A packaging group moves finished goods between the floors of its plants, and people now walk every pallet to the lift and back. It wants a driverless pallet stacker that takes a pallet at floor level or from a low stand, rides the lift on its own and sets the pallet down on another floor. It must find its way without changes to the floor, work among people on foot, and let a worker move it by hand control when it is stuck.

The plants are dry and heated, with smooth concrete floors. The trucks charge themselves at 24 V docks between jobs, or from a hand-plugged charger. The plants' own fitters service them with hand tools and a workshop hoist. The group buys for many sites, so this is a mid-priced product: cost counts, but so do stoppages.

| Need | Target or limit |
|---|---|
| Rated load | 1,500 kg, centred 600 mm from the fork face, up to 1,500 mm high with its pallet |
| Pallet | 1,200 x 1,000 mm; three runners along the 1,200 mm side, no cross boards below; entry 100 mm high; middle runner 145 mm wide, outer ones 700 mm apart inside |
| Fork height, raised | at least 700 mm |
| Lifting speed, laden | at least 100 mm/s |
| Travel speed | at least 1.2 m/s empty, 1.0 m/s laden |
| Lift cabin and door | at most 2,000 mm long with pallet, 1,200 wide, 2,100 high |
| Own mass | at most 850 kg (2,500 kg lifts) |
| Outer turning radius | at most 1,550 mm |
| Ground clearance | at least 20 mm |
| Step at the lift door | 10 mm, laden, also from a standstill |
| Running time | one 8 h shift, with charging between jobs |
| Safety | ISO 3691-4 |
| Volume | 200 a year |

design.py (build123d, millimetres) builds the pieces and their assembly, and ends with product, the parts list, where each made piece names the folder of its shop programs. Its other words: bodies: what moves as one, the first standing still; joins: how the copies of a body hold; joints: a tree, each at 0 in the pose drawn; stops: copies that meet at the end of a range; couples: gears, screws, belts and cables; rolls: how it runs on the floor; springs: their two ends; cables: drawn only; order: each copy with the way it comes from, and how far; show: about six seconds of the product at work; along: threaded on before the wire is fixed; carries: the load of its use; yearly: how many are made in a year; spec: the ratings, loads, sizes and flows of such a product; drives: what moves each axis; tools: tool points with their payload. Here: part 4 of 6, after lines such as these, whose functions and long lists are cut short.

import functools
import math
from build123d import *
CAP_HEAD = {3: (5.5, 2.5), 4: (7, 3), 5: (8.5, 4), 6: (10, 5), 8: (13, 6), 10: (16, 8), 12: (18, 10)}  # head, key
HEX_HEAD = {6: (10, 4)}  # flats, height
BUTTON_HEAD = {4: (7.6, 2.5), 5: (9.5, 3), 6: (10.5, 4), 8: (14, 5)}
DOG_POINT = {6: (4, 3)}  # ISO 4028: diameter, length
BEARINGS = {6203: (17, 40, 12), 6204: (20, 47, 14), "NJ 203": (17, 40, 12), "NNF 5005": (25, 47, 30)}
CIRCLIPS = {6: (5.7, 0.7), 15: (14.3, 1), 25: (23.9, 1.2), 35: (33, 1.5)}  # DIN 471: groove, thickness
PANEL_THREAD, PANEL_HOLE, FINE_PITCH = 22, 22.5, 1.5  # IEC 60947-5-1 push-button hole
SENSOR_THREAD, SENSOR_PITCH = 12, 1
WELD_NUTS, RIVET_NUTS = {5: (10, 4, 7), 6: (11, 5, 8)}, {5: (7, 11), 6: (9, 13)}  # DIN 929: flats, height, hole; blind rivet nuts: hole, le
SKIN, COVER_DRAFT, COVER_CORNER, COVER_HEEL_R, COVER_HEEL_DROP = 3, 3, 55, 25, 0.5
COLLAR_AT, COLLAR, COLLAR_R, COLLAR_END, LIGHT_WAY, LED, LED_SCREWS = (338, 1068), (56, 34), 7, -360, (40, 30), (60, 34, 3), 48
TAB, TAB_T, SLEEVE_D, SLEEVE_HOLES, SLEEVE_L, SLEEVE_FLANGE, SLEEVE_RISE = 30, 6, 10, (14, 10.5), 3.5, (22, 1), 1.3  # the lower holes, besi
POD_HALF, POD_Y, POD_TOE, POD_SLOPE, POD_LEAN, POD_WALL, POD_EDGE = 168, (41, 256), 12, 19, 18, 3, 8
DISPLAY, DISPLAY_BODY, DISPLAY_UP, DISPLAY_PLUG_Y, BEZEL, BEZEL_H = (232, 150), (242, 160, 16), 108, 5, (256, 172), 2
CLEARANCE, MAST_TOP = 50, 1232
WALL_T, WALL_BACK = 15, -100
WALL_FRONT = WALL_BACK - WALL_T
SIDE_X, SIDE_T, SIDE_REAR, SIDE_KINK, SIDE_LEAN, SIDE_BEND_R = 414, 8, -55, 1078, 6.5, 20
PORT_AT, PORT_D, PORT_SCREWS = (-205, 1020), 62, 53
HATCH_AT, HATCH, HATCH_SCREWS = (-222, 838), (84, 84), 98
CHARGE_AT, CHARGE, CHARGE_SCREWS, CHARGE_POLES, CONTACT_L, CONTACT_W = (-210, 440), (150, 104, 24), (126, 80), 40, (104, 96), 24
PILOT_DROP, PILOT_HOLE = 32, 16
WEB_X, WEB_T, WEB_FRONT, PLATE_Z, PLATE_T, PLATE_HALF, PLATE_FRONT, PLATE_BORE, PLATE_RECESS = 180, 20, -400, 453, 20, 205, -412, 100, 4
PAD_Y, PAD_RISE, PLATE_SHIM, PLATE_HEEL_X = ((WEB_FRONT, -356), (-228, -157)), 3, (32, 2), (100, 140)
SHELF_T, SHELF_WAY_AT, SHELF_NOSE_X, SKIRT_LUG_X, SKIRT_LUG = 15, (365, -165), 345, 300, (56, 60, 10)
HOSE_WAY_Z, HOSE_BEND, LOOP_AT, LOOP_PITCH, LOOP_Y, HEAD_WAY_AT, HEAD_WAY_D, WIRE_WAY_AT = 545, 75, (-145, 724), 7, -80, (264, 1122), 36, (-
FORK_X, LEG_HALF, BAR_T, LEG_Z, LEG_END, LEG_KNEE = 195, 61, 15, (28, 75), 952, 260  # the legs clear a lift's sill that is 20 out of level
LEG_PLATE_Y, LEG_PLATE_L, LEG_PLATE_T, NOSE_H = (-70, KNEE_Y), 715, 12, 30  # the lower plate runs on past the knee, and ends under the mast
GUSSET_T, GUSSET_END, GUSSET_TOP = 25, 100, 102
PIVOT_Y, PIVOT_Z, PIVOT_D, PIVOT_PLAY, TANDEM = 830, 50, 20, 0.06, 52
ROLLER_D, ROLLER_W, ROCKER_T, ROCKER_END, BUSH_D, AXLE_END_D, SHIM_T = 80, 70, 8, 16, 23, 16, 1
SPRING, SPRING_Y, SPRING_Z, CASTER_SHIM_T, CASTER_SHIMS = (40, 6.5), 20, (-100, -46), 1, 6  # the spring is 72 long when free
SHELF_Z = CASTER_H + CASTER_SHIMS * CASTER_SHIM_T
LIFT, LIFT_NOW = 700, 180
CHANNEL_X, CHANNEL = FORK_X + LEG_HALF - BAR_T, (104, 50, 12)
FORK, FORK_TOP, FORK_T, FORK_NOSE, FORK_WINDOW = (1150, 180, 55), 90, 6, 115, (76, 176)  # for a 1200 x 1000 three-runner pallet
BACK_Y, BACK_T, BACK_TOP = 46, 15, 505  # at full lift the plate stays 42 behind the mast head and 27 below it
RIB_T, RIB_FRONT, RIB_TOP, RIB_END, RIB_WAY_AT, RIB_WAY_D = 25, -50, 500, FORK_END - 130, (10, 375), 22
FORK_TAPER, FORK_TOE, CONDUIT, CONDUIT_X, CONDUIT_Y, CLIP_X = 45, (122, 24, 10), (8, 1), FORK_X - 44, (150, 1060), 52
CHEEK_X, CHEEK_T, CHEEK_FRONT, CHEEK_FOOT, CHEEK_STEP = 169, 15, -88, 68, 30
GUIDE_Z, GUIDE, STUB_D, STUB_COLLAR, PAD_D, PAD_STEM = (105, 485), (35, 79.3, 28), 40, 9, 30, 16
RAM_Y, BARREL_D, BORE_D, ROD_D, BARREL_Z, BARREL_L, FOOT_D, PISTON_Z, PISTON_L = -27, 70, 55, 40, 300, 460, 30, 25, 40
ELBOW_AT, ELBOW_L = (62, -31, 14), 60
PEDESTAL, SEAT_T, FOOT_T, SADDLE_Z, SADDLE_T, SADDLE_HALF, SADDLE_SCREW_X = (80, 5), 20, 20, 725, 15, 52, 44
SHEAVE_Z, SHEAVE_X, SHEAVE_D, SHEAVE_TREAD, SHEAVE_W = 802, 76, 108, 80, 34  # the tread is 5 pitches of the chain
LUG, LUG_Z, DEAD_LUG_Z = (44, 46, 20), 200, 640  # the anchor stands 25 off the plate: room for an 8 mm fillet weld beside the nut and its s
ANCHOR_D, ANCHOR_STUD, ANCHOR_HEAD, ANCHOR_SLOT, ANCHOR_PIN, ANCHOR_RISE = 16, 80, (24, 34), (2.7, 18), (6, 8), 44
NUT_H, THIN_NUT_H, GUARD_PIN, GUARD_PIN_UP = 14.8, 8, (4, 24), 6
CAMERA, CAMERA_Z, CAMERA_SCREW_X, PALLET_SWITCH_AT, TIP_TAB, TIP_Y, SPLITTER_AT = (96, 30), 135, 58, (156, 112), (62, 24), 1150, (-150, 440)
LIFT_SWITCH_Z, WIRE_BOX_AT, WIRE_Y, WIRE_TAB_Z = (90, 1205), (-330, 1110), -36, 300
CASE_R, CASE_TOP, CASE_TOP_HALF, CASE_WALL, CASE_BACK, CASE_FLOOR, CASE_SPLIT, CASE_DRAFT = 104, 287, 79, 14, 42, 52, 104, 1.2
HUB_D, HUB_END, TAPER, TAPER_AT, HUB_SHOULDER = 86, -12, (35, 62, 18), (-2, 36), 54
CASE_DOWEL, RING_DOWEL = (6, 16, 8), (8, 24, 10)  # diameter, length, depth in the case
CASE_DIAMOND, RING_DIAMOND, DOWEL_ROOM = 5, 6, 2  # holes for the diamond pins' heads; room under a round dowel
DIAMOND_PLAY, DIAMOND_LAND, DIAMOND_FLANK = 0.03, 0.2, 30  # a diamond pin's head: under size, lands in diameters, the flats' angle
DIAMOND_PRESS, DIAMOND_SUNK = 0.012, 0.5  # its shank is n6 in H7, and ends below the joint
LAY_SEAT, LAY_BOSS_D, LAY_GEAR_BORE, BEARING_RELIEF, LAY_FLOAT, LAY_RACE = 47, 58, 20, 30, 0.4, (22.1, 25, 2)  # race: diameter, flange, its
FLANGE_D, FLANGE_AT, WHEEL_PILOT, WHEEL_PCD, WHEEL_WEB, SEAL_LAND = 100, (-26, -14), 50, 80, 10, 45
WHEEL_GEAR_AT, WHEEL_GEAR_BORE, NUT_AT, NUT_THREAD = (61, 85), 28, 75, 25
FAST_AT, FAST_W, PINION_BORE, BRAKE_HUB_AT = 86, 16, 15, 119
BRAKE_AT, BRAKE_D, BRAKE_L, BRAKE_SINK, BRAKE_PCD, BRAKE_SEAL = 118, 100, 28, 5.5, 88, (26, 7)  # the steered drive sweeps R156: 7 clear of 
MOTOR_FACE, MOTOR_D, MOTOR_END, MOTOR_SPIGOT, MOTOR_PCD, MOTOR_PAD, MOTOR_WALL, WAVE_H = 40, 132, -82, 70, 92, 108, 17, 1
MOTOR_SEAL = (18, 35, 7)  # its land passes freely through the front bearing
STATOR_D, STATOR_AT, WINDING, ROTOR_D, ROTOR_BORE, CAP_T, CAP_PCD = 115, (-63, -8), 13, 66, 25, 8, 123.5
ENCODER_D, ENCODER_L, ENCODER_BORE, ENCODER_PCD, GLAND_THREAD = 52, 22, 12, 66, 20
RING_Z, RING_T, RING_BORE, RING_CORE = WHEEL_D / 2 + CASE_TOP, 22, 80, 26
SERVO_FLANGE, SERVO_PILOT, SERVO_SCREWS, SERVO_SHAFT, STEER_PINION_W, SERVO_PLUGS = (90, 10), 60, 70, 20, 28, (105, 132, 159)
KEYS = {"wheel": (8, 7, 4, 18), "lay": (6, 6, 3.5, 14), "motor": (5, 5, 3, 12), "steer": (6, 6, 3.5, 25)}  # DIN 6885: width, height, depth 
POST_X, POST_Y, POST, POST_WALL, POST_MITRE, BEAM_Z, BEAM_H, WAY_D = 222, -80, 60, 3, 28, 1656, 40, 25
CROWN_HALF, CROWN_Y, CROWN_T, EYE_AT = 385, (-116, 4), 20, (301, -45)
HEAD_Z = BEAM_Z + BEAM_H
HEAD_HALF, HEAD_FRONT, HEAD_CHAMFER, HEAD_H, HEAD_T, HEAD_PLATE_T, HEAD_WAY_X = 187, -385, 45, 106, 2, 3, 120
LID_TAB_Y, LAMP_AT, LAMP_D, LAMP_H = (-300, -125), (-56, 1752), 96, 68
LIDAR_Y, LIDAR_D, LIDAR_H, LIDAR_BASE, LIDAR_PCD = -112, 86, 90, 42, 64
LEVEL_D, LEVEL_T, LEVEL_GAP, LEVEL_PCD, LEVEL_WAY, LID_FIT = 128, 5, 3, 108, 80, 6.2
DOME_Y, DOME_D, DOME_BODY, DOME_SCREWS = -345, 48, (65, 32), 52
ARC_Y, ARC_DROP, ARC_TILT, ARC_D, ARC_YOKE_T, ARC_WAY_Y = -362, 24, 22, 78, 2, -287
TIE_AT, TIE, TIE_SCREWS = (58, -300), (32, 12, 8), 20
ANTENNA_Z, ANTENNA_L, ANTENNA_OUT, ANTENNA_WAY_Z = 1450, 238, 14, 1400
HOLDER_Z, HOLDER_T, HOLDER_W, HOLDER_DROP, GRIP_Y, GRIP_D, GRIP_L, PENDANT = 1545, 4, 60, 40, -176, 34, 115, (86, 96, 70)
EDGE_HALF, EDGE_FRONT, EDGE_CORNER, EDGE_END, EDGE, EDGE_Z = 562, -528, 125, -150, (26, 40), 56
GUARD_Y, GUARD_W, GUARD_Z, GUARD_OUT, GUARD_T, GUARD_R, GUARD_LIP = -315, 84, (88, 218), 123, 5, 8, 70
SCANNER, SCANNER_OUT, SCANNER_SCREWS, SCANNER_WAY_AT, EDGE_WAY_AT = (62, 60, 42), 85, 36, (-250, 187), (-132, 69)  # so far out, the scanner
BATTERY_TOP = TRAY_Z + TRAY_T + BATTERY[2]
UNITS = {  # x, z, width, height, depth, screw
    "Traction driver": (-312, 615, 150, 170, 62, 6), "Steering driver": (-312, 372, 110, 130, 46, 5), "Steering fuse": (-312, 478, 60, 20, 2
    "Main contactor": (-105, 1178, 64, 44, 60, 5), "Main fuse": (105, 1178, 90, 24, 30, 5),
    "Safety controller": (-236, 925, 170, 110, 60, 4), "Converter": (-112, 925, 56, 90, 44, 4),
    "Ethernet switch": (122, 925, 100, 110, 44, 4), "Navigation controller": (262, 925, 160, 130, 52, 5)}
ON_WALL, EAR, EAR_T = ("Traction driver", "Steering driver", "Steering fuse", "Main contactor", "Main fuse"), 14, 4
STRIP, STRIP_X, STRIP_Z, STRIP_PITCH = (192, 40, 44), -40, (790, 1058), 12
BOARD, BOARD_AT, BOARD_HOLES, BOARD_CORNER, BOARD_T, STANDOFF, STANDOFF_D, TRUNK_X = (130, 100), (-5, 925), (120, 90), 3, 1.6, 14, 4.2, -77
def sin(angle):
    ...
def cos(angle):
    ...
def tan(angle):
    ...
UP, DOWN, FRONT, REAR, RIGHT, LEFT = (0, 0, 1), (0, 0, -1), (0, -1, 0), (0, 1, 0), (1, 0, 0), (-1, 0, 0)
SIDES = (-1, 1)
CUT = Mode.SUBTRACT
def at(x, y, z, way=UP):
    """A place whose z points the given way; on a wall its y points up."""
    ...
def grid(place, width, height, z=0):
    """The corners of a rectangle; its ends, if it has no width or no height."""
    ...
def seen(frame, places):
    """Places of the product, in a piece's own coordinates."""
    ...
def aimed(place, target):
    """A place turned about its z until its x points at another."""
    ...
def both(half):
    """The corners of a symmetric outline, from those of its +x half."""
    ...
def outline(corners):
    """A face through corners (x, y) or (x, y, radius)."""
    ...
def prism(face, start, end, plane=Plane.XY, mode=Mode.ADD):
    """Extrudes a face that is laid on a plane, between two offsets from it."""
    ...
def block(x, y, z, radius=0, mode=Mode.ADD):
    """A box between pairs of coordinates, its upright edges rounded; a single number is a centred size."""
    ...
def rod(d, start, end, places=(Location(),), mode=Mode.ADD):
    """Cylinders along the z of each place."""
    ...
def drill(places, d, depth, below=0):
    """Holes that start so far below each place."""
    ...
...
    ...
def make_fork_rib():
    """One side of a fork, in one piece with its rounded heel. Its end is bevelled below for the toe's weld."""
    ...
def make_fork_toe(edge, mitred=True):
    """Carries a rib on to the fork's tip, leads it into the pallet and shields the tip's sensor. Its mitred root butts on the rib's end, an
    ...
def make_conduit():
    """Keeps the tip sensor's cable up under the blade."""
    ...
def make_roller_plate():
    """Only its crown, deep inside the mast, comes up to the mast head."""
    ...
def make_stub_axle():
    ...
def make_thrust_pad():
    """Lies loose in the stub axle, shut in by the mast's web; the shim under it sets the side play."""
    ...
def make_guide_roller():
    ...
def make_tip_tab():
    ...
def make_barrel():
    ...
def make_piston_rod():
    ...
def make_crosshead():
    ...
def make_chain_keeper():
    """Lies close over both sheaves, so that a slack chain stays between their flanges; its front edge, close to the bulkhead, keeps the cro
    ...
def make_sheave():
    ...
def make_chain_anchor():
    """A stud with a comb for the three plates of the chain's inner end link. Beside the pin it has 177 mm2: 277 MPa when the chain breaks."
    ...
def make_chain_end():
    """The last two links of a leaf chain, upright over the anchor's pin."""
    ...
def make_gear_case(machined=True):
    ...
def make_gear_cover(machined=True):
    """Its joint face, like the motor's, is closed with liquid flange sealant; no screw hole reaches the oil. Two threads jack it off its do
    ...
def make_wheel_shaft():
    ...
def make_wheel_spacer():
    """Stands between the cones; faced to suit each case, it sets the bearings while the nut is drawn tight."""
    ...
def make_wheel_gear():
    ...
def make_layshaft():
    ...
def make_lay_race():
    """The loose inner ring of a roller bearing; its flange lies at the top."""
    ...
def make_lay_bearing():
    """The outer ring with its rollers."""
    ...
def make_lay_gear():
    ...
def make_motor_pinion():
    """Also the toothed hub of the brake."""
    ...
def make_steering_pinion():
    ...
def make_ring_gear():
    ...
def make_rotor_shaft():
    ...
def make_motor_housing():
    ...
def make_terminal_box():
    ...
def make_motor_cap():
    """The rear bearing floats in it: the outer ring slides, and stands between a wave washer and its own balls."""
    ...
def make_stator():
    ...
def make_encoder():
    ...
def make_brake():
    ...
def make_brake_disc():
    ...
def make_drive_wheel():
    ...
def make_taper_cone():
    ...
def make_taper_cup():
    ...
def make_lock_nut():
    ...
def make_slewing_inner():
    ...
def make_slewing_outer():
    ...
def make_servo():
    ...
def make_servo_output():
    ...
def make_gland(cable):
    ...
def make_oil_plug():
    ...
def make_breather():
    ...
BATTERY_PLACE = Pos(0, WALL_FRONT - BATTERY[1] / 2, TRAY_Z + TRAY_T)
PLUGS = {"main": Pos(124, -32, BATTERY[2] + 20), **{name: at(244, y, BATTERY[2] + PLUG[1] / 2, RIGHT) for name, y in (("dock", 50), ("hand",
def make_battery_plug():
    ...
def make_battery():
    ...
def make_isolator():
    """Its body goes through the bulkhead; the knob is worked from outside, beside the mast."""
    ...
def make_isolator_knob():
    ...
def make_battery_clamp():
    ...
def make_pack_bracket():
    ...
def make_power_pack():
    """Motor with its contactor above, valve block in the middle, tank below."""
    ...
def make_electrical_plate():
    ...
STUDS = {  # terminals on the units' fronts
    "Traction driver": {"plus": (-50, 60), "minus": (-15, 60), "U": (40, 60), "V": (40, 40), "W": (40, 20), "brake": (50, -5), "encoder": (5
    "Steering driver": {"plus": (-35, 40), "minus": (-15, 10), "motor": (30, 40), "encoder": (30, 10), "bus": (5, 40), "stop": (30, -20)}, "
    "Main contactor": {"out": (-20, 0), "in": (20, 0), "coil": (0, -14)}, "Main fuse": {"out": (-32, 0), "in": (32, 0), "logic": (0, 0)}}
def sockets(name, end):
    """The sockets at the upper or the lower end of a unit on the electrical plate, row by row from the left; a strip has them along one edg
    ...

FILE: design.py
@functools.cache
def make_unit(name):
    """A bought box with a mounting ear above and below; power units have studs under rubber boots in front, the others sockets at both ends."""
    _, _, width, height, depth, _ = UNITS[name]
    with BuildPart() as unit:
        block(width, height + 2 * EAR, (0, EAR_T), 4)
        block(width, height, (EAR_T, depth), 4)
        clear_for(UNIT[name], f"{name} screw", EAR_T)
        if name in STUDS:
            rod(12, depth, depth + 14, [Pos(*stud) for stud in STUDS[name].values()])
        else:
            socket(sockets(name, 1) + sockets(name, -1), 12, 8)
            with Locations((0, 0, depth)), GridLocations(14, 0, width // 14 - 1, 1):
                Box(5, height - 20, 10, mode=CUT)
    return unit.part


@functools.cache
def make_terminal_strip():
    length, height, depth = STRIP
    with BuildPart() as strip:
        block(length + 2 * EAR, 35, (0, 2))  # EN 60715 rail
        block(length, height, (2, depth))
        with Locations((0, 0, depth)), GridLocations(STRIP_PITCH, 0, length // STRIP_PITCH - 1, 1):
            Box(2, height, 12, mode=CUT)
        socket(sockets("Strip", 1), 9, 8)
        clear_for(STRIPS[0], "Strip screw", 2, only=slice(2))
    return strip.part


@functools.cache
def make_io_board():
    with BuildPart() as board:
        block(*BOARD, (0, BOARD_T), BOARD_CORNER)
        drill(grid(Pos(0, 0, BOARD_T), *BOARD_HOLES), 3.2, BOARD_T)
    return board.part


@functools.cache
def make_sensor(reach):
    """An M12 sensor with its lock nut; it reaches so far through its seat."""
    with BuildPart() as sensor:
        rod(SENSOR_THREAD, -reach, 18)
        hexagon(17, 0, 4)
        socket([Pos(0, 0, 18)], 10, 8)
    return sensor.part


@functools.cache
def make_camera():
    with BuildPart() as camera:
        block(2 * CAMERA_SCREW_X + 14, CAMERA[1], (0, 3), 4)
        block(*CAMERA, (1 - BACK_T, 10), 4)
        rod(14, 1 - BACK_T, 2 - BACK_T, [Pos(x, 0) for x in (-30, 0, 30)], CUT)
        clear_for(CAMERA_PLACE, "Camera screw", 3)
        socket([at(-36, CAMERA[1] / 2, 5, REAR)], 8, 8)
    return camera.part


@functools.cache
def make_splitter():
    with BuildPart() as box:
        block(32, 100, (0, EAR_T), 4)
        block(32, 68, (EAR_T, 44), 4)
        clear_for(SPLITTER, "Splitter screw", EAR_T)
    return box.part


@functools.cache
def make_height_encoder():
    with BuildPart() as box:
        block(80, 50, (0, EAR_T), 4)
        block(50, 80, (0, 76), 6)
        rod(12, 40, 54, [at(0, 0, WIRE_Y - WALL_BACK, FRONT)])
        socket([at(side * 8, -40, 24, FRONT) for side in SIDES], 10, 8)
        clear_for(WIRE_BOX, "Height encoder screw", EAR_T)
    return box.part


@functools.cache
def make_wire_tab():
    """The draw wire's eye hooks into it."""
    reach = -WIRE_BOX_AT[0] - FORK_X - FORK[1] / 2
    with BuildPart() as tab:
        prism(outline([(reach, -12), (reach, 12), (-10, 12, 8), (-10, -12, 8)]), -TAB_T, 0)
        drill([Location()], 6.6, TAB_T)
    return tab.part


# Bought fittings on the outside; their sockets are M12 or M8 to IEC 61076
def socket(places, d=12, length=12):
    """Keyed round sockets that stand on the places."""
    rod(d, 0, length, places)
    rod(d - 4, length - 5, length, places, CUT)
    rod(2, length - 5, length - 1, [place * Pos(d / 2 - 2.4, 0) for place in places])


@functools.cache
def make_lidar():
    with BuildPart() as lidar:
        turn([(0, 0), (LIDAR_D + 4, 0, 2), (LIDAR_D + 4, LIDAR_BASE, 2), (0, LIDAR_BASE)])
        thread_for(LIDAR, "Lidar screw", 9, LEVEL_T)
        socket([Rot(180, 0, 0)])
    return lidar.part


@functools.cache
def make_lidar_window():
    with BuildPart() as window:
        turn([(0, LIDAR_BASE), (LIDAR_D - 2, LIDAR_BASE), (LIDAR_D, LIDAR_H, 3), (0, LIDAR_H)])
    return window.part


@functools.cache
def make_dome_lidar():
    size, height = DOME_BODY
    with BuildPart() as lidar:
        block(size, size, (-height, 0), 6)
        rod(DOME_D, 0, 8)
        with Locations((0, 0, 8)):
            Sphere(DOME_D / 2, arc_size1=0, align=(Align.CENTER, Align.CENTER, Align.MIN))
        thread_for(HEAD_LID * Pos(0, DOME_Y), "Dome screw", 8, HEAD_PLATE_T)
        socket([at(0, size / 2, -height / 2, REAR)])
    return lidar.part


def panel_body(depth):
    """What a 22 mm device has behind its panel: thread, body and socket."""
    rod(PANEL_THREAD, -14, 0)
    rod(19, -depth, -14)
    socket([at(0, 0, -depth, DOWN)], 10, 8)


@functools.cache
def make_panel_nut():
    with BuildPart() as nut:
        hexagon(27, 0, 5)
        rod(PANEL_THREAD, 0, 5, mode=CUT)
    return nut.part


@functools.cache
def make_lamp_base():
    with BuildPart() as base:
        turn([(0, 0), (LAMP_D + 2, 0), (LAMP_D + 2, 12, 1), (0, 12)])
        panel_body(18)
    return base.part


@functools.cache
def make_lamp_dome():
    with BuildPart() as dome:
        rod(LAMP_D, 12, LAMP_H)
        fillet(dome.edges().sort_by(Axis.Z)[-1], LAMP_D / 2 - 4)
    return dome.part


@functools.cache
def make_projector():
    with BuildPart() as projector:
        turn([(0, -14), (ARC_D, -14), (ARC_D, 2), (ARC_D - 26, 10), (0, 10)])
        rod(14, 0, ARC_D / 2 + 2, [at(0, 0, 0, way) for way in (LEFT, RIGHT)])
        thread_for(ARC * Rot(-ARC_TILT, 0, 0), "Projector screw", 8, ARC_YOKE_T)
        socket([at(0, ARC_D / 2 - 2, -6, REAR)], 10, 10)
    return projector.part


@functools.cache
def make_projector_lens():
    with BuildPart() as lens:
        rod(ARC_D - 4, -30, -14)
        fillet(lens.edges().sort_by(Axis.Z)[0], 15)
    return lens.part


@functools.cache
def make_antenna():
    """A rod on an angled mount; y points up."""
    upright = [at(0, 0, ANTENNA_OUT, REAR)]
    with BuildPart() as antenna:
        rod(6, -9, 0)
        rod(14, 0, ANTENNA_OUT)
        rod(16, -12, 50, upright)
        rod(13, 50, ANTENNA_L, upright)
        rod(8, -22, -12, upright)
    return antenna.part


@functools.cache
def make_lifting_eye():
    with BuildPart() as eye:  # DIN 580 M20
        rod(20, -30, 0)
        turn([(0, 0), (40, 0), (40, 6), (26, 14), (0, 14)])
        with Locations(at(0, 0, 37, FRONT)):
            Torus(28, 8)
    return eye.part


@functools.cache
def make_pendant():
    width, depth, height = PENDANT
    face = at(0, -depth / 2 - 8, height / 2, FRONT)
    with BuildPart() as pendant:
        block(width, (-depth / 2 - 8, depth / 2 - 8), (0, height))
        fillet(pendant.edges(), 8)
        rod(12, 0, 4, [face * Pos(x, y) for x, y in ((-22, 20), (-20, -16), (12, -16))])
    return pendant.part


@functools.cache
def make_pendant_grip():
    with BuildPart() as grip:
        turn([(0, 0), (GRIP_D + 8, 0), (GRIP_D + 8, -8, 1), (GRIP_D, -8), (GRIP_D, -GRIP_L, 5), (14, -GRIP_L), (10, -GRIP_L - 25), (0, -GRIP_L - 25)])
    return grip.part


@functools.cache
def make_pendant_stop():
    with BuildPart() as stop:
        rod(26, 0, 12, [at(8, -PENDANT[1] / 2 - 8, PENDANT[2] - 22, FRONT)])
    return stop.part


@functools.cache
def make_pendant_socket():
    with BuildPart() as body:
        turn([(0, 0), (30, 0), (30, 4), (22, 4), (22, 16), (0, 16)])
        with Locations((0, 0, 16)):
            Sphere(11)
        rod(20, 0, 42, [at(0, 0, 16, (-sin(30), 0, cos(30)))])
        rod(12, 42, 66, [at(0, 0, 16, (-sin(30), 0, cos(30)))])
        panel_body(20)
    return body.part


@functools.cache
def make_stop_switch():
    with BuildPart() as switch:
        turn([(0, 0), (52, 0), (52, 2), (28, 2), (28, 10), (0, 10)])
        panel_body(40)
    return switch.part


@functools.cache
def make_stop_knob():
    with BuildPart() as knob:
        turn([(0, 10), (18, 10), (18, 20), (36, 22), (36, 31, 3), (0, 32)])
    return knob.part


@functools.cache
def make_key_switch():
    with BuildPart() as switch:
        turn([(0, 0), (64, 0), (64, 2), (29, 2), (29, 11, 2), (0, 11)])
        block(20, 3, (11, 28), 1)
        panel_body(36)
    return switch.part


@functools.cache
def make_lamp_button():
    with BuildPart() as button:
        turn([(0, 0), (30, 0), (30, 8, 1), (23, 8), (23, 15, 2), (0, 15)])
        panel_body(36)
    return button.part


@functools.cache
def make_screen():
    width, height, depth = DISPLAY_BODY
    with BuildPart() as screen:
        block(width, height, (-POD_WALL - depth, -POD_WALL), 3)
        socket([at(0, DISPLAY_PLUG_Y, -POD_WALL - depth, DOWN)], 12, 8)
    return screen.part


@functools.cache
def make_screen_glass():
    with BuildPart() as glass:
        block(*DISPLAY, (-POD_WALL, -0.5), 3)
    return glass.part


@functools.cache
def make_turn_led():
    with BuildPart() as led:
        block(*LED[:2], (0, LED[2]), 4)
        block(LIGHT_WAY[0] - 4, LIGHT_WAY[1] - 4, (-4, 0), 3)
        drill(grid(Pos(0, 0, LED[2]), LED_SCREWS, 0), 3.2, LED[2])
        socket([Pos(0, 0, LED[2])], 8, 6)
    return led.part


@functools.cache
def make_scanner():
    size, height, head = SCANNER
    with BuildPart() as scanner:
        block(size, size, (-height, 0), 5)
        turn([(0, -height), (size - 4, -height), (size - 14, -height - head, 3), (0, -height - head)])
        thread_for(SCANNERS[0], "Scanner screw", 8, GUARD_T, half_of("Scanner screw", -1))
        socket([at(0, size / 2, -18, REAR)], 12, 8)
    return scanner.part

@functools.cache
def make_port_unit(fan):
    """The loudspeaker or the filter fan: a round grille outside, the body through the side plate."""
    with BuildPart() as unit:
        turn([(0, -32), (PORT_D - 2, -32), (PORT_D - 2, 0), (86, 0), (86, 3), (64, 3), (58, 14), (0, 14)])
        for k in range(-2, 3):
            block(44 - 6 * abs(k), (9 * k - 2, 9 * k + 2), (-32 if fan else 8, 14), 1.5, CUT)
        clear_for(PORTS[0], "Port screw", 3, only=half_of("Port screw", -1))
        socket([at(0, -24, -32, DOWN)], 8, 6)
    return unit.part


@functools.cache
def make_charge_socket():
    """The pocket for a hand-plugged charger, with a two-pole SB175 plug in its floor."""
    with BuildPart() as pocket:
        block(HATCH_SCREWS + 14, HATCH_SCREWS + 14, (0, 2), 6)
        block(*HATCH, (-40, 0), 4)
        block(HATCH[0] - 6, HATCH[1] - 6, (-37, 2), 3, CUT)
        block(54, 26, (-37, -8), 3)
        drill(grid(Pos(0, 0, -8), 26, 0), 16, 20)
        clear_for(HATCH_PLACE, "Hatch screw", 2)
        block(56, (-30, 10), (-62, -40), 3)
        socket([at(side * 12, 10, -51, REAR) for side in SIDES], 18, 8)
        socket([at(0, -30, -51, FRONT)], 8, 8)  # pilot contacts
    return pocket.part


@functools.cache
def make_charge_block():
    width, height, depth = CHARGE
    contacts = [Pos(0, side * CHARGE_POLES / 2, depth) * make_charge_contact(length) for side, length in zip(SIDES, CONTACT_L)]
    with BuildPart() as charger:
        block(width, height, (0, depth), 4)
        chamfer(charger.edges().group_by(Axis.Z)[-1], 3)
        rod(11, 0, depth, seen(CHARGER, heads("Charge block screw")), CUT)
        clear_for(CHARGER, "Charge block screw", 13)
        rod(16, -22, 0, grid(Location(), CHARGE_POLES, 0))
        socket([at(0, -PILOT_DROP, 0, DOWN)], 8, 10)  # pilot contact
        for contact in contacts:
            add(contact, mode=CUT)
    return charger.part


@functools.cache
def make_charge_contact(length):
    with BuildPart() as contact:
        block(length, CONTACT_W, (-2, 3), 4)
        block(length + 4, CONTACT_W + 2, (-4, -2), 5)  # the foot that is moulded into the block
    return contact.part


# Standard parts
@functools.cache
def make_screw(standard, d, length):
    with BuildPart() as screw:
        if standard == "ISO4762":
            head, key = CAP_HEAD[d]
            turn([(0, -length), (d, -length, min(0.12 * d, 0.6)), (d, 0), (head, 0), (head, d, 0.09 * d), (0, d)])
            hexagon(key, 0.45 * d, d, CUT)
        elif standard == "ISO7380":
            head, key = BUTTON_HEAD[d]
            turn([(0, -length), (d, -length, min(0.12 * d, 0.6)), (d, 0), (head, 0), (head, 0.08 * d), (0.88 * head, 0.26 * d), (0.68 * head, 0.44 * d), (1.25 * key, 0.55 * d), (0, 0.55 * d)])
            hexagon(key, 0.22 * d, d, CUT)
        elif standard == "ISO4017":
            flats, height = HEX_HEAD[d]
            hexagon(flats, -length, height)
            turn([(0, -length), (d, -length, min(0.12 * d, 0.6)), (d, 0), (2 * flats, 0), (2 * flats, height - 0.6 * flats * tan(30)), (0.8 * flats + 1.5, height), (0, height)], Mode.INTERSECT)
        elif standard == "ISO4026":
            turn([(0, -length), (d, -length, 0.6), (d, 0), (0, 0)])
            hexagon(d / 2, -d / 2, 0, CUT)
        elif standard == "ISO4028":
            dog, reach = DOG_POINT[d]
            turn([(0, -length), (dog, -length), (dog, reach - length), (d, reach - length, 0.6), (d, 0), (0, 0)])
            hexagon(d / 2, -d / 2, 0, CUT)
        else:
            turn([(0, -length), (0.2 * d, -length), (d, 0.8 * d - length), (d, 0), (1.88 * d, 0), (1.88 * d, 0.83 * d, 0.3 * d), (0, 0.83 * d)])
    return screw.part


@functools.cache
def make_anchor_nut(height):
    with BuildPart() as nut:  # ISO 4032 or ISO 4035, M16
        hexagon(24, 0, height)
        turn([(ANCHOR_D, 0), (24, 0), (28, 1.5), (28, height - 1.5), (24, height), (ANCHOR_D, height)], Mode.INTERSECT)
    return nut.part


@functools.cache
def make_anchor_pin():
    """Its head lies below z = 0; with the circlip off it slides out, to change the chain."""
    d, grip = ANCHOR_PIN[0], ANCHOR_HEAD[0] + 0.2
    with BuildPart() as pin:
        turn([(0, -2.5), (10, -2.5, 0.5), (10, 0), (d - PIVOT_PLAY, 0), *groove(d, grip, PIVOT_PLAY), (d - PIVOT_PLAY, grip + 3.8, 0.8), (0, grip + 3.8)])
    return pin.part


@functools.cache
def make_weld_nut(d):
    flats, height, hole = WELD_NUTS[d]
    with BuildPart() as nut:  # DIN 929; its collar centres it in the sheet
        hexagon(flats, 0, height)
        rod(hole - 0.1, -0.7, 0)
        rod(d, -1, height, mode=CUT)
    return nut.part


@functools.cache
def make_rivet_nut(d):
    hole, length = RIVET_NUTS[d]
    with BuildPart() as nut:
        turn([(d, 0), (hole, 0), (hole, -length, 0.4), (d, -length)])
    return nut.part


@functools.cache
def make_cover_sleeve():
    """Takes the screw's force; the cover can slide under its flange."""
    flange, under = SLEEVE_FLANGE[0], SLEEVE_RISE - SLEEVE_FLANGE[1]
    with BuildPart() as sleeve:
        turn([(6.4, -SLEEVE_L), (SLEEVE_D, -SLEEVE_L, 0.3), (SLEEVE_D, under), (flange, under), (flange, SLEEVE_RISE, 0.4), (6.4, SLEEVE_RISE)])
    return sleeve.part


@functools.cache
def make_cable_clip():
    with BuildPart() as clip:
        block(10, (-10, 10), (0, 7))
        block(10, (10, 21), (0, 2))
        block(10, (-8, 8), (0, 5.2), mode=CUT)
        clear_for(CLIPS[0], "Clip screw", 2, only=slice(1))
    return clip.part


@functools.cache
def make_tie_saddle():
    """Takes the strain of a lead inside the head."""
    with BuildPart() as saddle:
        block(*TIE[:2], (0, TIE[2]), 2)
        block(6, TIE[1], (3, 5), mode=CUT)
        thread_for(TIES[0], "Saddle screw", TIE[2], HEAD_PLATE_T, half_of("Saddle screw", -1))
    return saddle.part


@functools.cache
def make_ring(bore, outside, width):
    """A shim, washer or plain ring that stands on z = 0."""
    with BuildPart() as ring:
        turn([(bore, 0), (outside, 0), (outside, width), (bore, width)])
    return ring.part


@functools.cache
def make_inner_ring(bearing):
    bore, outside, width = BEARINGS[bearing]
    race = bore + 0.32 * (outside - bore)
    with BuildPart() as ring:
        turn([(bore, 0, 0.3), (race, 0), (race, width), (bore, width, 0.3)])
    return ring.part


@functools.cache
def make_outer_ring(bearing):
    bore, outside, width = BEARINGS[bearing]
    inside = bore + 0.34 * (outside - bore)
    with BuildPart() as ring:
        turn([(inside, 0), (outside, 0, 0.3), (outside, width, 0.3), (inside, width)])
    return ring.part


@functools.cache
def make_seal(bore, outside, width):
    with BuildPart() as seal:  # DIN 3760 A
        turn([(bore + 2, 0), (outside, 0, 0.5), (outside, width, 0.5), (outside - 4, width), (outside - 4, 2), (bore + 5, 2), (bore + 4, width - 1), (bore, width - 1), (bore, width - 3)])
    return seal.part


@functools.cache
def make_grommet(hole, wall):
    """Its groove takes a wall below z = 0."""
    with BuildPart() as grommet:
        turn([(hole - 5, 2, 0.5), (hole + 5, 2, 1), (hole + 5, 0), (hole, 0), (hole, -wall), (hole + 2, -wall), (hole + 2, -wall - 2, 1.5), (hole - 5, -wall - 2, 0.5)])
    return grommet.part


@functools.cache
def make_circlip(shaft):
    d, thickness = CIRCLIPS[shaft]
    with BuildPart() as clip:
        turn([(d, 0), (d + 4 + shaft / 9, 0), (d + 4 + shaft / 9, thickness), (d, thickness)])
        block((0, shaft), 2, (0, thickness), mode=CUT)
    return clip.part


@functools.cache
def make_dowel(d, length):
    with BuildPart() as dowel:
        turn([(0, 0), (d, 0, d / 10), (d, length, d / 10), (0, length)])
    return dowel.part


@functools.cache
def make_diamond_pin(hole, d, length, depth):
    """Its small head bears on two lands only: with its x toward the round dowel, it clocks a piece and leaves the holes' distance free.
    The shank stands on the floor of its hole, and the piece shuts it in."""
    head, shank, land = hole - DIAMOND_PLAY, depth + DOWEL_ROOM - DIAMOND_SUNK, DIAMOND_LAND * hole
    waist = land / 2 + math.sqrt(head ** 2 - land ** 2) / 2 * tan(DIAMOND_FLANK)
    tip = waist / tan(DIAMOND_FLANK)
    with BuildPart() as pin:
        turn([(0, 0), (d + DIAMOND_PRESS, 0, d / 10), (d + DIAMOND_PRESS, shank), (head, shank), (head, length, hole / 10), (0, length)])
        for side in SIDES:
            prism(outline([(0, -tip), (side * waist, 0), (0, tip), (side * d, tip), (side * d, -tip)]), shank, length, mode=CUT)
    return pin.part


@functools.cache
def make_key(key):
    with BuildPart() as bar:
        prism(key_shape(key), 0, KEYS[key][1], Plane.YZ)
    return bar.part


def screws(name):
    standard, d, length, places = SCREWS[name]
    return [place * make_screw(standard, d, length) for place in places]


def sideways(x):
    """The frame of a plate that is drawn as seen from the side."""
    return at(x, 0, 0, RIGHT)


def keyed(shaft, key, d, z):
    return shaft * Pos(d / 2 - KEYS[key][2], 0, z) * make_key(key)


FLIP = Rot(180, 0, 0)
BAR_X = [side * FORK_X + edge for side in SIDES for edge in (-LEG_HALF, LEG_HALF - BAR_T)]
RIB_X = [side * FORK_X + edge for side in SIDES for edge in (-FORK[1] / 2, FORK[1] / 2 - RIB_T)]
POSTS = [Pos(side * POST_X, POST_Y, POST_FOOT) * Rot(0, 0, 90 - 90 * side) for side in SIDES]
ROLLER_ENDS = [roller * end * Pos(0, 0, ROLLER_W / 2 - BEARINGS[6204][2]) for roller in ROLLERS for end in (FLIP, Location())]
SHEAVE_SEATS = [sheave * Pos(0, 0, SHEAVE_W - BEARINGS["NNF 5005"][2]) for sheave in SHEAVES]
TAPERS = [AXLE * Pos(0, 0, TAPER_AT[0]), AXLE * Pos(0, 0, WHEEL_SEAT) * FLIP]
LAY_SEATS = [LAY * Pos(0, 0, LAY_SEAT), LAY * Pos(0, 0, CASE_SPLIT + BEARINGS["NJ 203"][2]) * FLIP]
ENCODER = MOTOR * Pos(0, 0, MOTOR_END - CAP_T) * FLIP
ON_RIM, IN_DISH = [*STOPS, SOCKET], [*BUTTONS, KEY_SWITCH]

if __name__ == "__main__":
    assembly = Compound(children=[
        WALL * make_bulkhead(),  # Bulkhead-1
        SIDE[-1] * make_side_plate(-1),  # Fan side plate-1
        SIDE[1] * make_side_plate(1),  # Charge side plate-1
        Location() * make_skirt(),  # Skirt-1
        *[lug * make_skirt_lug() for lug in SKIRT_LUGS],  # Skirt lug
        *screws("Skirt screw"),  # Skirt screw
        *[sideways(x) * make_leg_bar() for x in BAR_X],  # Leg bar
        *[Pos(side * FORK_X, y, z) * make_leg_plate() for side in SIDES for y, z in zip(LEG_PLATE_Y, (LEG_Z[0], LEG_Z[1] - LEG_PLATE_T))],  # Leg plate
        *[sideways(x) * make_knee_gusset() for x in (-CHANNEL_X, CHANNEL_X - GUSSET_T)],  # Knee gusset
        *[at(side * FORK_X, LEG_END, LEG_Z[1] - 3 - NOSE_H / 2, FRONT) * make_leg_nose() for side in SIDES],  # Leg nose
        CHANNELS[-1] * make_mast_channel(-1),  # Fan side mast channel-1
        CHANNELS[1] * make_mast_channel(1),  # Charge side mast channel-1
        Pos(0, 0, CLEARANCE) * make_mast_foot(),  # Mast foot-1
        Pos(0, RAM_Y, CLEARANCE + FOOT_T) * make_pedestal(),  # Pedestal-1
        BARREL * Pos(0, 0, -SEAT_T) * make_cylinder_seat(),  # Cylinder seat-1
        Pos(0, RAM_Y, SADDLE_Z) * make_cylinder_saddle(),  # Cylinder saddle-1
        *[lug * make_chain_lug() for lug in LUGS],  # Chain lug
        *[place * make_mast_block() for place in BLOCKS],  # Mast block
        PLATE * make_drive_plate(),  # Drive plate-1
        *screws("Plate screw"),  # Plate screw
        *[place * Pos(0, 0, -PLATE_T - PLATE_SHIM[1]) * make_plate_shim() for place in heads("Plate screw")],  # Plate shim
        *[place * make_steering_stop() for place in STEER_STOPS],  # Steering stop
        *[sideways(x) * make_drive_web() for x in (-WEB_X - WEB_T, WEB_X)],  # Drive web
        *[place * make_caster_shelf() for place in (Pos(0, 0, SHELF_Z + SHELF_T) * Rot(0, 180, 0), Pos(0, 0, SHELF_Z))],  # Caster shelf
        TRAY * make_battery_tray(),  # Battery tray-1
        *[place * make_weld_nut(6) for place in behind("Panel screw")],  # Tray nut
        DECK * make_deck_frame(),  # Deck frame-1
        *[place * make_weld_nut(5) for place in behind("Deck screw") + behind("Screen housing screw")],  # Frame nut
        *[place * make_tab() for place in (*(seat * Pos(0, 0, -SLEEVE_L) for seat in COVER_SEATS), *LID_TABS)],  # Tab
        *[tab * make_carrier_tab() for tab in CARRIER_TABS],  # Carrier tab

        *[pivot * Pos(0, 0, end * (ROCKER_IN + ROCKER_T / 2)) * make_rocker_plate() for pivot in PIVOTS for end in SIDES],  # Rocker plate
        *[pivot * end * make_rocker_bush() for pivot in PIVOTS for end in (FLIP, Location())],  # Rocker bush
        *[pivot * make_pivot_pin() for pivot in PIVOTS],  # Pivot pin
        *screws("Pivot screw"),  # Pivot screw
        *[roller * make_roller_axle() for roller in ROLLERS],  # Roller axle
        *[roller * make_load_roller() for roller in ROLLERS],  # Load roller
        *[end * make_inner_ring(6204) for end in ROLLER_ENDS],  # Roller bearing inner
        *[end * make_outer_ring(6204) for end in ROLLER_ENDS],  # Roller bearing outer
        *[end * Pos(0, 0, BEARINGS[6204][2]) * make_ring(20.1, 28, SHIM_T) for end in ROLLER_ENDS],  # Roller shim
        *[caster * make_caster_plate() for caster in CASTERS],  # Caster plate
        *[caster * make_caster_fork() for caster in CASTERS],  # Caster fork
        *[caster * make_caster_arm() for caster in CASTERS],  # Caster arm
        *[caster * Pos(0, SPRING_Y, SPRING_Z[0]) * make_ring(SPRING[0] - 2 * SPRING[1], SPRING[0], SPRING_Z[1] - SPRING_Z[0]) for caster in CASTERS],  # Caster spring
        *[caster * Pos(0, 0, k * CASTER_SHIM_T) * make_caster_shim() for caster in CASTERS for k in range(CASTER_SHIMS)],  # Caster shim
        *[caster * CASTER_AXLE * make_caster_wheel() for caster in CASTERS],  # Caster wheel
        *screws("Caster screw"),  # Caster screw

        AXLE * make_gear_case(),  # Gear case-1
        AXLE * make_gear_cover(),  # Gear cover-1
        CASE_DOWELS[0] * Pos(0, 0, -CASE_DOWEL[2]) * make_dowel(*CASE_DOWEL[:2]),  # Case dowel-1
        aimed(CASE_DOWELS[1], CASE_DOWELS[0]) * Pos(0, 0, -CASE_DOWEL[2] - DOWEL_ROOM) * make_diamond_pin(CASE_DIAMOND, *CASE_DOWEL),  # Case diamond pin-1
        *screws("Case screw"),  # Case screw
        *[place * make_oil_plug() for place in OIL_PLUGS[:2]],  # Oil plug
        OIL_PLUGS[2] * make_breather(),  # Breather-1
        AXLE * make_wheel_shaft(),  # Wheel shaft-1
        *[place * make_taper_cone() for place in TAPERS],  # Wheel bearing cone
        *[place * make_taper_cup() for place in TAPERS],  # Wheel bearing cup
        AXLE * Pos(0, 0, TAPER_AT[0] + TAPER[2]) * make_wheel_spacer(),  # Wheel spacer-1
        AXLE * Pos(0, 0, HUB_END) * make_seal(SEAL_LAND, TAPER[1], 8),  # Wheel seal-1
        keyed(AXLE, "wheel", WHEEL_GEAR_BORE, KEY_AT_WHEEL),  # Wheel key-1
        AXLE * make_wheel_gear(),  # Wheel gear-1
        AXLE * Pos(0, 0, NUT_AT) * make_lock_nut(),  # Lock nut-1
        AXLE * make_drive_wheel(),  # Drive wheel-1
        *screws("Wheel screw"),  # Wheel screw
        LAY * make_layshaft(),  # Layshaft-1
        keyed(LAY, "lay", LAY_GEAR_BORE, KEY_AT_FAST),  # Lay key-1
        LAY * Pos(0, 0, FAST_AT) * make_lay_gear(),  # Lay gear-1
        LAY * Pos(0, 0, FAST_AT + FAST_W) * make_ring(17.1, 24, CASE_SPLIT - FAST_AT - FAST_W),  # Lay shim-1
        *[seat * make_lay_race() for seat in LAY_SEATS],  # Lay bearing inner
        *[seat * Pos(0, 0, -gap) * make_lay_bearing() for seat, gap in zip(LAY_SEATS, (0, LAY_FLOAT))],  # Lay bearing outer
        MOTOR * make_motor_housing(),  # Motor housing-1
        MOTOR * make_motor_cap(),  # Motor cap-1
        MOTOR * make_stator(),  # Traction stator-1
        ROTOR * Pos(0, 0, STATOR_AT[0]) * make_ring(ROTOR_BORE, ROTOR_D, STATOR_AT[1] - STATOR_AT[0]),  # Traction rotor-1
        ROTOR * make_rotor_shaft(),  # Rotor shaft-1
        MOTOR * Pos(0, 0, FRONT_BEARING) * make_inner_ring(6204),  # Motor front bearing inner-1
        MOTOR * Pos(0, 0, FRONT_BEARING) * make_outer_ring(6204),  # Motor front bearing outer-1
        MOTOR * Pos(0, 0, REAR_BEARING) * make_inner_ring(6203),  # Motor rear bearing inner-1
        MOTOR * Pos(0, 0, REAR_BEARING) * make_outer_ring(6203),  # Motor rear bearing outer-1
        MOTOR * Pos(0, 0, REAR_BEARING - WAVE_H) * make_ring(33, 39.5, WAVE_H),  # Wave washer-1
        MOTOR * Pos(0, 0, MOTOR_FACE + 3) * make_seal(*MOTOR_SEAL),  # Motor seal-1
        MOTOR * Pos(0, 0, BRAKE_AT - 1) * FLIP * make_seal(PINION_BORE, *BRAKE_SEAL),  # Brake seal-1
        *[keyed(ROTOR, "motor", PINION_BORE, z) for z in (KEY_AT_FAST, KEY_AT_BRAKE)],  # Motor key
        ROTOR * Pos(0, 0, FAST_AT) * make_motor_pinion(),  # Motor pinion-1
        ROTOR * Pos(0, 0, BRAKE_HUB_AT) * make_motor_pinion(),  # Brake hub-1
        *[ROTOR * Pos(0, 0, z + 0.05) * make_circlip(PINION_BORE) for z in CLIPS_AT],  # Motor circlip
        MOTOR * Pos(0, 0, BRAKE_AT) * make_brake(),  # Brake-1
        ROTOR * Pos(0, 0, BRAKE_AT) * make_brake_disc(),  # Brake disc-1
        ENCODER * make_encoder(),  # Encoder-1
        ENCODER * Pos(0, 0, 1) * make_ring(ENCODER_BORE, 20, ENCODER_L - 5),  # Encoder hub-1
        TERMINALS * make_terminal_box(),  # Terminal box-1
        *screws("Terminal box screw"),  # Terminal box screw
        *screws("Motor screw"),  # Motor screw
        *screws("Motor cap screw"),  # Motor cap screw
        *screws("Encoder screw"),  # Encoder screw
        *screws("Brake screw"),  # Brake screw
        RING * make_ring_gear(),  # Ring gear-1
        RING_DOWELS[0] * Pos(0, 0, -RING_DOWEL[2]) * make_dowel(*RING_DOWEL[:2]),  # Ring dowel-1
        aimed(RING_DOWELS[1], RING_DOWELS[0]) * Pos(0, 0, -RING_DOWEL[2] - DOWEL_ROOM) * make_diamond_pin(RING_DIAMOND, *RING_DOWEL),  # Ring diamond pin-1
        RING * Pos(0, 0, RING_T) * make_slewing_inner(),  # Slewing ring inner-1
        RING * Pos(0, 0, RING_T) * make_slewing_outer(),  # Slewing ring outer-1
        *screws("Ring screw"),  # Ring screw
        *screws("Slewing screw"),  # Slewing screw
        *screws("Steering dog"),  # Steering dog
        *[place * make_sensor(STEER_REACH) for place in STEER_SWITCHES],  # Steering switch
        SERVO * make_servo(),  # Steering servo-1
        STEER_PINION * make_servo_output(),  # Steering servo output-1
        keyed(STEER_PINION, "steer", SERVO_SHAFT, STEER_PINION_W / 2),  # Steering key-1
        STEER_PINION * make_steering_pinion(),  # Steering pinion-1
        STEER_PINION * FLIP * make_ring(6.6, 28, 2),  # Pinion washer-1
        *screws("Pinion screw"),  # Pinion screw
        *screws("Servo screw"),  # Servo screw

        BACK * make_back_plate(),  # Back plate-1
        *[CARRIAGE * Pos(side * FORK_X, 0, FORK_TOP - FORK_T) * make_fork_blade() for side in SIDES],  # Fork blade
        *[CARRIAGE * sideways(x) * make_fork_rib() for x in RIB_X],  # Fork rib
        *[place * make_fork_toe(-1) for place in FORK_TOES[-1]],  # Left fork toe
        *[place * make_fork_toe(1) for place in FORK_TOES[1]],  # Right fork toe
        *[CARRIAGE * at(side * CONDUIT_X, 0, CONDUIT_Z, REAR) * make_conduit() for side in SIDES],  # Conduit

        *[CARRIAGE * sideways(x) * make_roller_plate() for x in (-CHEEK_X - CHEEK_T, CHEEK_X)],  # Roller plate
        *[stub * make_stub_axle() for stub in STUBS],  # Stub axle
        *[stub * Pos(0, 0, GUIDE_AT) * make_ring(GUIDE[0], 52, GUIDE[2]) for stub in STUBS],  # Guide roller inner
        *[stub * Pos(0, 0, GUIDE_AT) * make_guide_roller() for stub in STUBS],  # Guide roller
        *[stub * Pos(0, 0, GUIDE_AT + GUIDE[2] + 0.05) * make_circlip(GUIDE[0]) for stub in STUBS],  # Guide circlip
        *[stub * Pos(0, 0, STUB_END) * make_ring(PAD_STEM + 1, 24, SHIM_T) for stub in STUBS],  # Pad shim
        *[stub * make_thrust_pad() for stub in STUBS],  # Thrust pad
        *[tab * make_tip_tab() for tab in TIP_TABS],  # Tip tab
        *[tab * make_sensor(28) for tab in TIP_TABS],  # Tip sensor
        CARRIAGE * Pos(WIRE_BOX_AT[0], WIRE_Y, WIRE_TAB_Z) * make_wire_tab(),  # Wire tab-1
        *[place * make_sensor(BACK_T) for place in PALLET_SWITCHES],  # Pallet switch
        CAMERA_PLACE * make_camera(),  # Pallet camera-1
        SPLITTER * make_splitter(),  # Splitter-1
        *[place * make_cable_clip() for place in CLIPS],  # Cable clip
        *[CARRIAGE * at(side * (FORK_X - FORK[1] / 2), *RIB_WAY_AT, (-side, 0, 0)) * make_grommet(RIB_WAY_D, RIB_T) for side in SIDES],  # Rib grommet
        *screws("Clip screw"),  # Clip screw
        *screws("Camera screw"),  # Camera screw
        *screws("Splitter screw"),  # Splitter screw
        BARREL * make_barrel(),  # Cylinder barrel-1
        BARREL * Pos(0, 0, LIFT_NOW / 2) * make_piston_rod(),  # Piston rod-1
        Pos(0, RAM_Y, SADDLE_Z) * make_cylinder_clamp(),  # Cylinder clamp-1
        *screws("Clamp screw"),  # Clamp screw
        CROSSHEAD * make_crosshead(),  # Crosshead-1
        *screws("Crosshead screw"),  # Crosshead screw
        KEEPER * make_chain_keeper(),  # Chain keeper-1
        *screws("Keeper screw"),  # Keeper screw
        *[sheave * make_sheave() for sheave in SHEAVES],  # Sheave
        *[seat * make_inner_ring("NNF 5005") for seat in SHEAVE_SEATS],  # Sheave bearing inner
        *[seat * make_outer_ring("NNF 5005") for seat in SHEAVE_SEATS],  # Sheave bearing outer
        *[sheave * Pos(0, 0, SHEAVE_W + 0.05) * make_circlip(25) for sheave in SHEAVES],  # Sheave circlip
        *[anchor * make_chain_anchor() for anchor in ANCHORS],  # Chain anchor
        *[place * make_chain_end() for place in CHAIN_ENDS],  # Chain end
        *[place * make_anchor_pin() for place in ANCHOR_PINS],  # Anchor pin
        *[place * Pos(0, 0, ANCHOR_HEAD[0] + 0.25) * make_circlip(ANCHOR_PIN[0]) for place in ANCHOR_PINS],  # Anchor circlip
        *[lug * Pos(0, 0, z) * make_anchor_nut(NUT_H) for lug in LUGS for z in (LUG[2], -NUT_H)],  # Anchor nut
        *[lug * Pos(0, 0, -NUT_H - THIN_NUT_H) * make_anchor_nut(THIN_NUT_H) for lug in LUGS],  # Anchor lock nut
        *[place * Pos(0, 0, -GUARD_PIN[1] / 2) * make_ring(GUARD_PIN[0] - 1.6, *GUARD_PIN) for place in GUARD_PINS],  # Anchor spring pin
        *[place * make_sensor(LIFT_REACH) for place in LIFT_SWITCHES],  # Lift switch
        WIRE_BOX * make_height_encoder(),  # Height encoder-1
        *screws("Height encoder screw"),  # Height encoder screw
        *[at(x, WALL_BACK, z, REAR) * make_grommet(HEAD_WAY_D, WALL_T) for x, z in (WIRE_WAY_AT, *both([HEAD_WAY_AT]), (ELBOW_AT[0], HOSE_WAY_Z))],  # Bulkhead grommet
        Pos(-SHELF_WAY_AT[0], SHELF_WAY_AT[1], SHELF_Z + SHELF_T) * make_grommet(HEAD_WAY_D, SHELF_T),  # Shelf grommet-1
        LOOP_GLAND * make_gland(14),  # Loop gland-1
        HAT * make_pack_bracket(),  # Pack bracket-1
        PACK * make_power_pack(),  # Power pack-1
        *screws("Pack screw"),  # Pack screw
        *screws("Pack bracket screw"),  # Pack bracket screw

        BATTERY_PLACE * make_battery(),  # Battery-1
        *[BATTERY_PLACE * place * make_battery_plug() for place in PLUGS.values()],  # Battery plug
        ISOLATOR * make_isolator(),  # Isolator-1
        ISOLATOR * make_isolator_knob(),  # Isolator knob-1
        *screws("Isolator screw"),  # Isolator screw
        Pos(0, WALL_FRONT, BATTERY_TOP) * make_battery_clamp(),  # Battery clamp-1
        *screws("Battery clamp screw"),  # Battery clamp screw
        *screws("Battery screw"),  # Battery screw
        PANEL * make_electrical_plate(),  # Electrical plate-1
        *screws("Panel screw"),  # Panel screw
        *[strip * Rot(0, 0, 90 - 90 * end) * make_terminal_strip() for strip, end in zip(STRIPS, SIDES)],  # Terminal strip
        *screws("Strip screw"),  # Strip screw
        *[place * make_ring(3, STANDOFF_D, STANDOFF) for place in STANDOFFS],  # Standoff
        PCB * make_io_board(),  # IO board-1
        *screws("Board screw"),  # Board screw
        UNIT["Traction driver"] * make_unit("Traction driver"),  # Traction driver-1
        *screws("Traction driver screw"),  # Traction driver screw
        UNIT["Steering driver"] * make_unit("Steering driver"),  # Steering driver-1
        *screws("Steering driver screw"),  # Steering driver screw
        UNIT["Steering fuse"] * make_unit("Steering fuse"),  # Steering fuse-1
        *screws("Steering fuse screw"),  # Steering fuse screw
        UNIT["Main contactor"] * make_unit("Main contactor"),  # Main contactor-1
        *screws("Main contactor screw"),  # Main contactor screw
        UNIT["Main fuse"] * make_unit("Main fuse"),  # Main fuse-1
        *screws("Main fuse screw"),  # Main fuse screw
        UNIT["Navigation controller"] * make_unit("Navigation controller"),  # Navigation controller-1
        *screws("Navigation controller screw"),  # Navigation controller screw
        UNIT["Safety controller"] * make_unit("Safety controller"),  # Safety controller-1
        *screws("Safety controller screw"),  # Safety controller screw
        UNIT["Ethernet switch"] * make_unit("Ethernet switch"),  # Ethernet switch-1
        *screws("Ethernet switch screw"),  # Ethernet switch screw
        UNIT["Converter"] * make_unit("Converter"),  # Converter-1
        *screws("Converter screw"),  # Converter screw
        PORTS[0] * make_port_unit(True),  # Fan-1
        PORTS[1] * make_port_unit(False),  # Loudspeaker-1
        *screws("Port screw"),  # Port screw
        HATCH_PLACE * make_charge_socket(),  # Charge socket-1
        *screws("Hatch screw"),  # Hatch screw
        CHARGER * make_charge_block(),  # Charge block-1
        CHARGER * Pos(0, CHARGE_POLES / 2, CHARGE[2]) * make_charge_contact(CONTACT_L[1]),  # Plus contact-1
        CHARGER * Pos(0, -CHARGE_POLES / 2, CHARGE[2]) * make_charge_contact(CONTACT_L[0]),  # Minus contact-1
        *screws("Charge block screw"),  # Charge block screw

        CROWN * make_mast_head(),  # Mast head-1
        *screws("Mast head screw"),  # Mast head screw
        *[place * Pos(0, 0, -CROWN_T) * FLIP * make_grommet(WAY_D, CROWN_T) for place in CROWN_WAYS],  # Mast head grommet
        *[eye * make_lifting_eye() for eye in EYES],  # Lifting eye
        POSTS[0] * make_post(True),  # Pendant post-1
        POSTS[1] * make_post(False),  # Post-1
        *[post * Pos(0, 0, POST_L) * Rot(0, POST_MITRE, 0) * make_post_cap() for post in POSTS],  # Post cap
        Pos(0, POST_Y, BEAM_Z + BEAM_H / 2) * make_beam(),  # Beam-1
        HEAD_FLOOR * make_head_floor(),  # Head floor-1
        *[place * make_weld_nut(5) for place in behind("Yoke screw")],  # Yoke nut
        *[place * make_grommet(WAY_D, HEAD_PLATE_T + POST_WALL) for place in grid(HEAD_FLOOR * Pos(0, POST_Y), 2 * HEAD_WAY_X, 0, HEAD_PLATE_T)],  # Beam grommet
        *[place * make_tie_saddle() for place in TIES],  # Tie saddle
        *screws("Saddle screw"),  # Saddle screw
        HEAD_FLOOR * make_head_wall(),  # Head wall-1
        at(0, 0, HEAD_Z + HEAD_H / 2, FRONT) * make_head_back(),  # Head back-1
        HEAD_LID * make_head_lid(),  # Head lid-1
        *screws("Head lid screw"),  # Head lid screw
        *[place * make_weld_nut(5) for place in behind("Level screw")],  # Lid nut
        LEVEL * make_level_plate(),  # Level plate-1
        *screws("Level screw"),  # Level screw
        *[place * Pos(0, 0, -LEVEL_T - LEVEL_GAP) * make_ring(5.1, 10, LEVEL_GAP) for place in heads("Level screw")],  # Level shim
        LIDAR * make_lidar(),  # Navigation lidar-1
        LIDAR * make_lidar_window(),  # Lidar window-1
        *screws("Lidar screw"),  # Lidar screw
        HEAD_LID * Pos(0, DOME_Y) * make_dome_lidar(),  # Dome lidar-1
        *screws("Dome screw"),  # Dome screw
        *[lamp * make_lamp_base() for lamp in LAMPS],  # Head lamp
        *[lamp * make_lamp_dome() for lamp in LAMPS],  # Head lamp dome
        *[lamp * Pos(0, 0, -HEAD_T) * FLIP * make_panel_nut() for lamp in LAMPS],  # Lamp nut
        ARC * make_projector_yoke(),  # Projector yoke-1
        ARC * Rot(-ARC_TILT, 0, 0) * make_projector(),  # Arc projector-1
        ARC * Rot(-ARC_TILT, 0, 0) * make_projector_lens(),  # Arc projector lens-1
        *screws("Yoke screw"),  # Yoke screw
        *screws("Projector screw"),  # Projector screw
        *[place * make_rivet_nut(6) for place in ANTENNAS],  # Antenna nut
        *[place * make_antenna() for place in ANTENNAS],  # Antenna
        *[place * Pos(0, ANTENNA_WAY_Z - ANTENNA_Z) * make_grommet(12, POST_WALL) for place in ANTENNAS],  # Post grommet
        Pos(0, ARC_WAY_Y, HEAD_Z) * FLIP * make_grommet(12, HEAD_PLATE_T),  # Head grommet-1
        *[place * Pos(0, 0, -HOLDER_T) * make_rivet_nut(5) for place in heads("Holder screw")],  # Holder nut
        HOLDER * make_pendant_holder(),  # Pendant holder-1
        *screws("Holder screw"),  # Holder screw
        GRIP * make_pendant(),  # Pendant-1
        GRIP * make_pendant_grip(),  # Pendant grip-1
        GRIP * make_pendant_stop(),  # Pendant stop button-1

        CARRIER * make_bumper_carrier(),  # Bumper carrier-1
        CARRIER * make_bumper_rail(),  # Bumper rail-1
        Pos(0, 0, EDGE_Z) * make_safety_edge(),  # Safety edge-1
        *screws("Edge screw"),  # Edge screw
        *screws("Carrier screw"),  # Carrier screw
        GUARDS[-1] * make_scanner_guard(-1),  # Fan side scanner guard-1
        GUARDS[1] * make_scanner_guard(1),  # Charge side scanner guard-1
        *screws("Guard screw"),  # Guard screw
        *[place * make_scanner() for place in SCANNERS],  # Obstacle scanner
        *screws("Scanner screw"),  # Scanner screw
        *screws("Steady screw"),  # Steady screw
        *[at(side * SIDE_X, *way, (side, 0, 0)) * make_grommet(20, SIDE_T) for side in SIDES for way in (SCANNER_WAY_AT, EDGE_WAY_AT)],  # Side grommet
        Location() * make_cover(),  # Cover-1
        Location() * make_turn_lens(-1),  # Fan side turn lens-1
        Location() * make_turn_lens(1),  # Charge side turn lens-1
        *[collar * make_turn_led() for collar in COLLARS],  # Turn LED
        *screws("Turn LED screw"),  # Turn LED screw
        *[place * make_cover_hook() for place in HOOKS],  # Cover hook
        *[seat * make_cover_sleeve() for seat in COVER_SEATS],  # Cover sleeve
        *screws("Cover screw"),  # Cover screw
        DECK * make_deck(),  # Deck-1
        *screws("Deck screw"),  # Deck screw
        *[place * make_stop_switch() for place in STOPS],  # Stop switch
        *[place * make_stop_knob() for place in STOPS],  # Stop knob
        *[place * make_lamp_button() for place in BUTTONS],  # Lamp button
        KEY_SWITCH * make_key_switch(),  # Key switch-1
        SOCKET * make_pendant_socket(),  # Pendant socket-1
        *[place * Pos(0, 0, -SKIN) * FLIP * make_panel_nut() for place in ON_RIM + IN_DISH],  # Deck nut
        DECK_TOP * make_screen_housing(),  # Screen housing-1
        SCREEN * make_screen(),  # Screen-1
        SCREEN * make_screen_glass(),  # Screen glass-1
        *[place * make_screen_strap() for place in STRAPS],  # Screen strap
        *screws("Screen screw"),  # Screen screw
        *screws("Screen housing screw"),  # Screen housing screw
    ])


def copies(name, *numbers):
    """The names of a piece's copies: those numbered, or a whole set of screws, or the only one."""
    return [f"{name}-{k}" for k in numbers or range(1, len(heads(name)) + 1 if name in SCREWS else 2)]


def every(*names):
    return [copy for name in names for copy in (copies(name[0], *range(1, name[1] + 1)) if isinstance(name, tuple) else copies(name))]
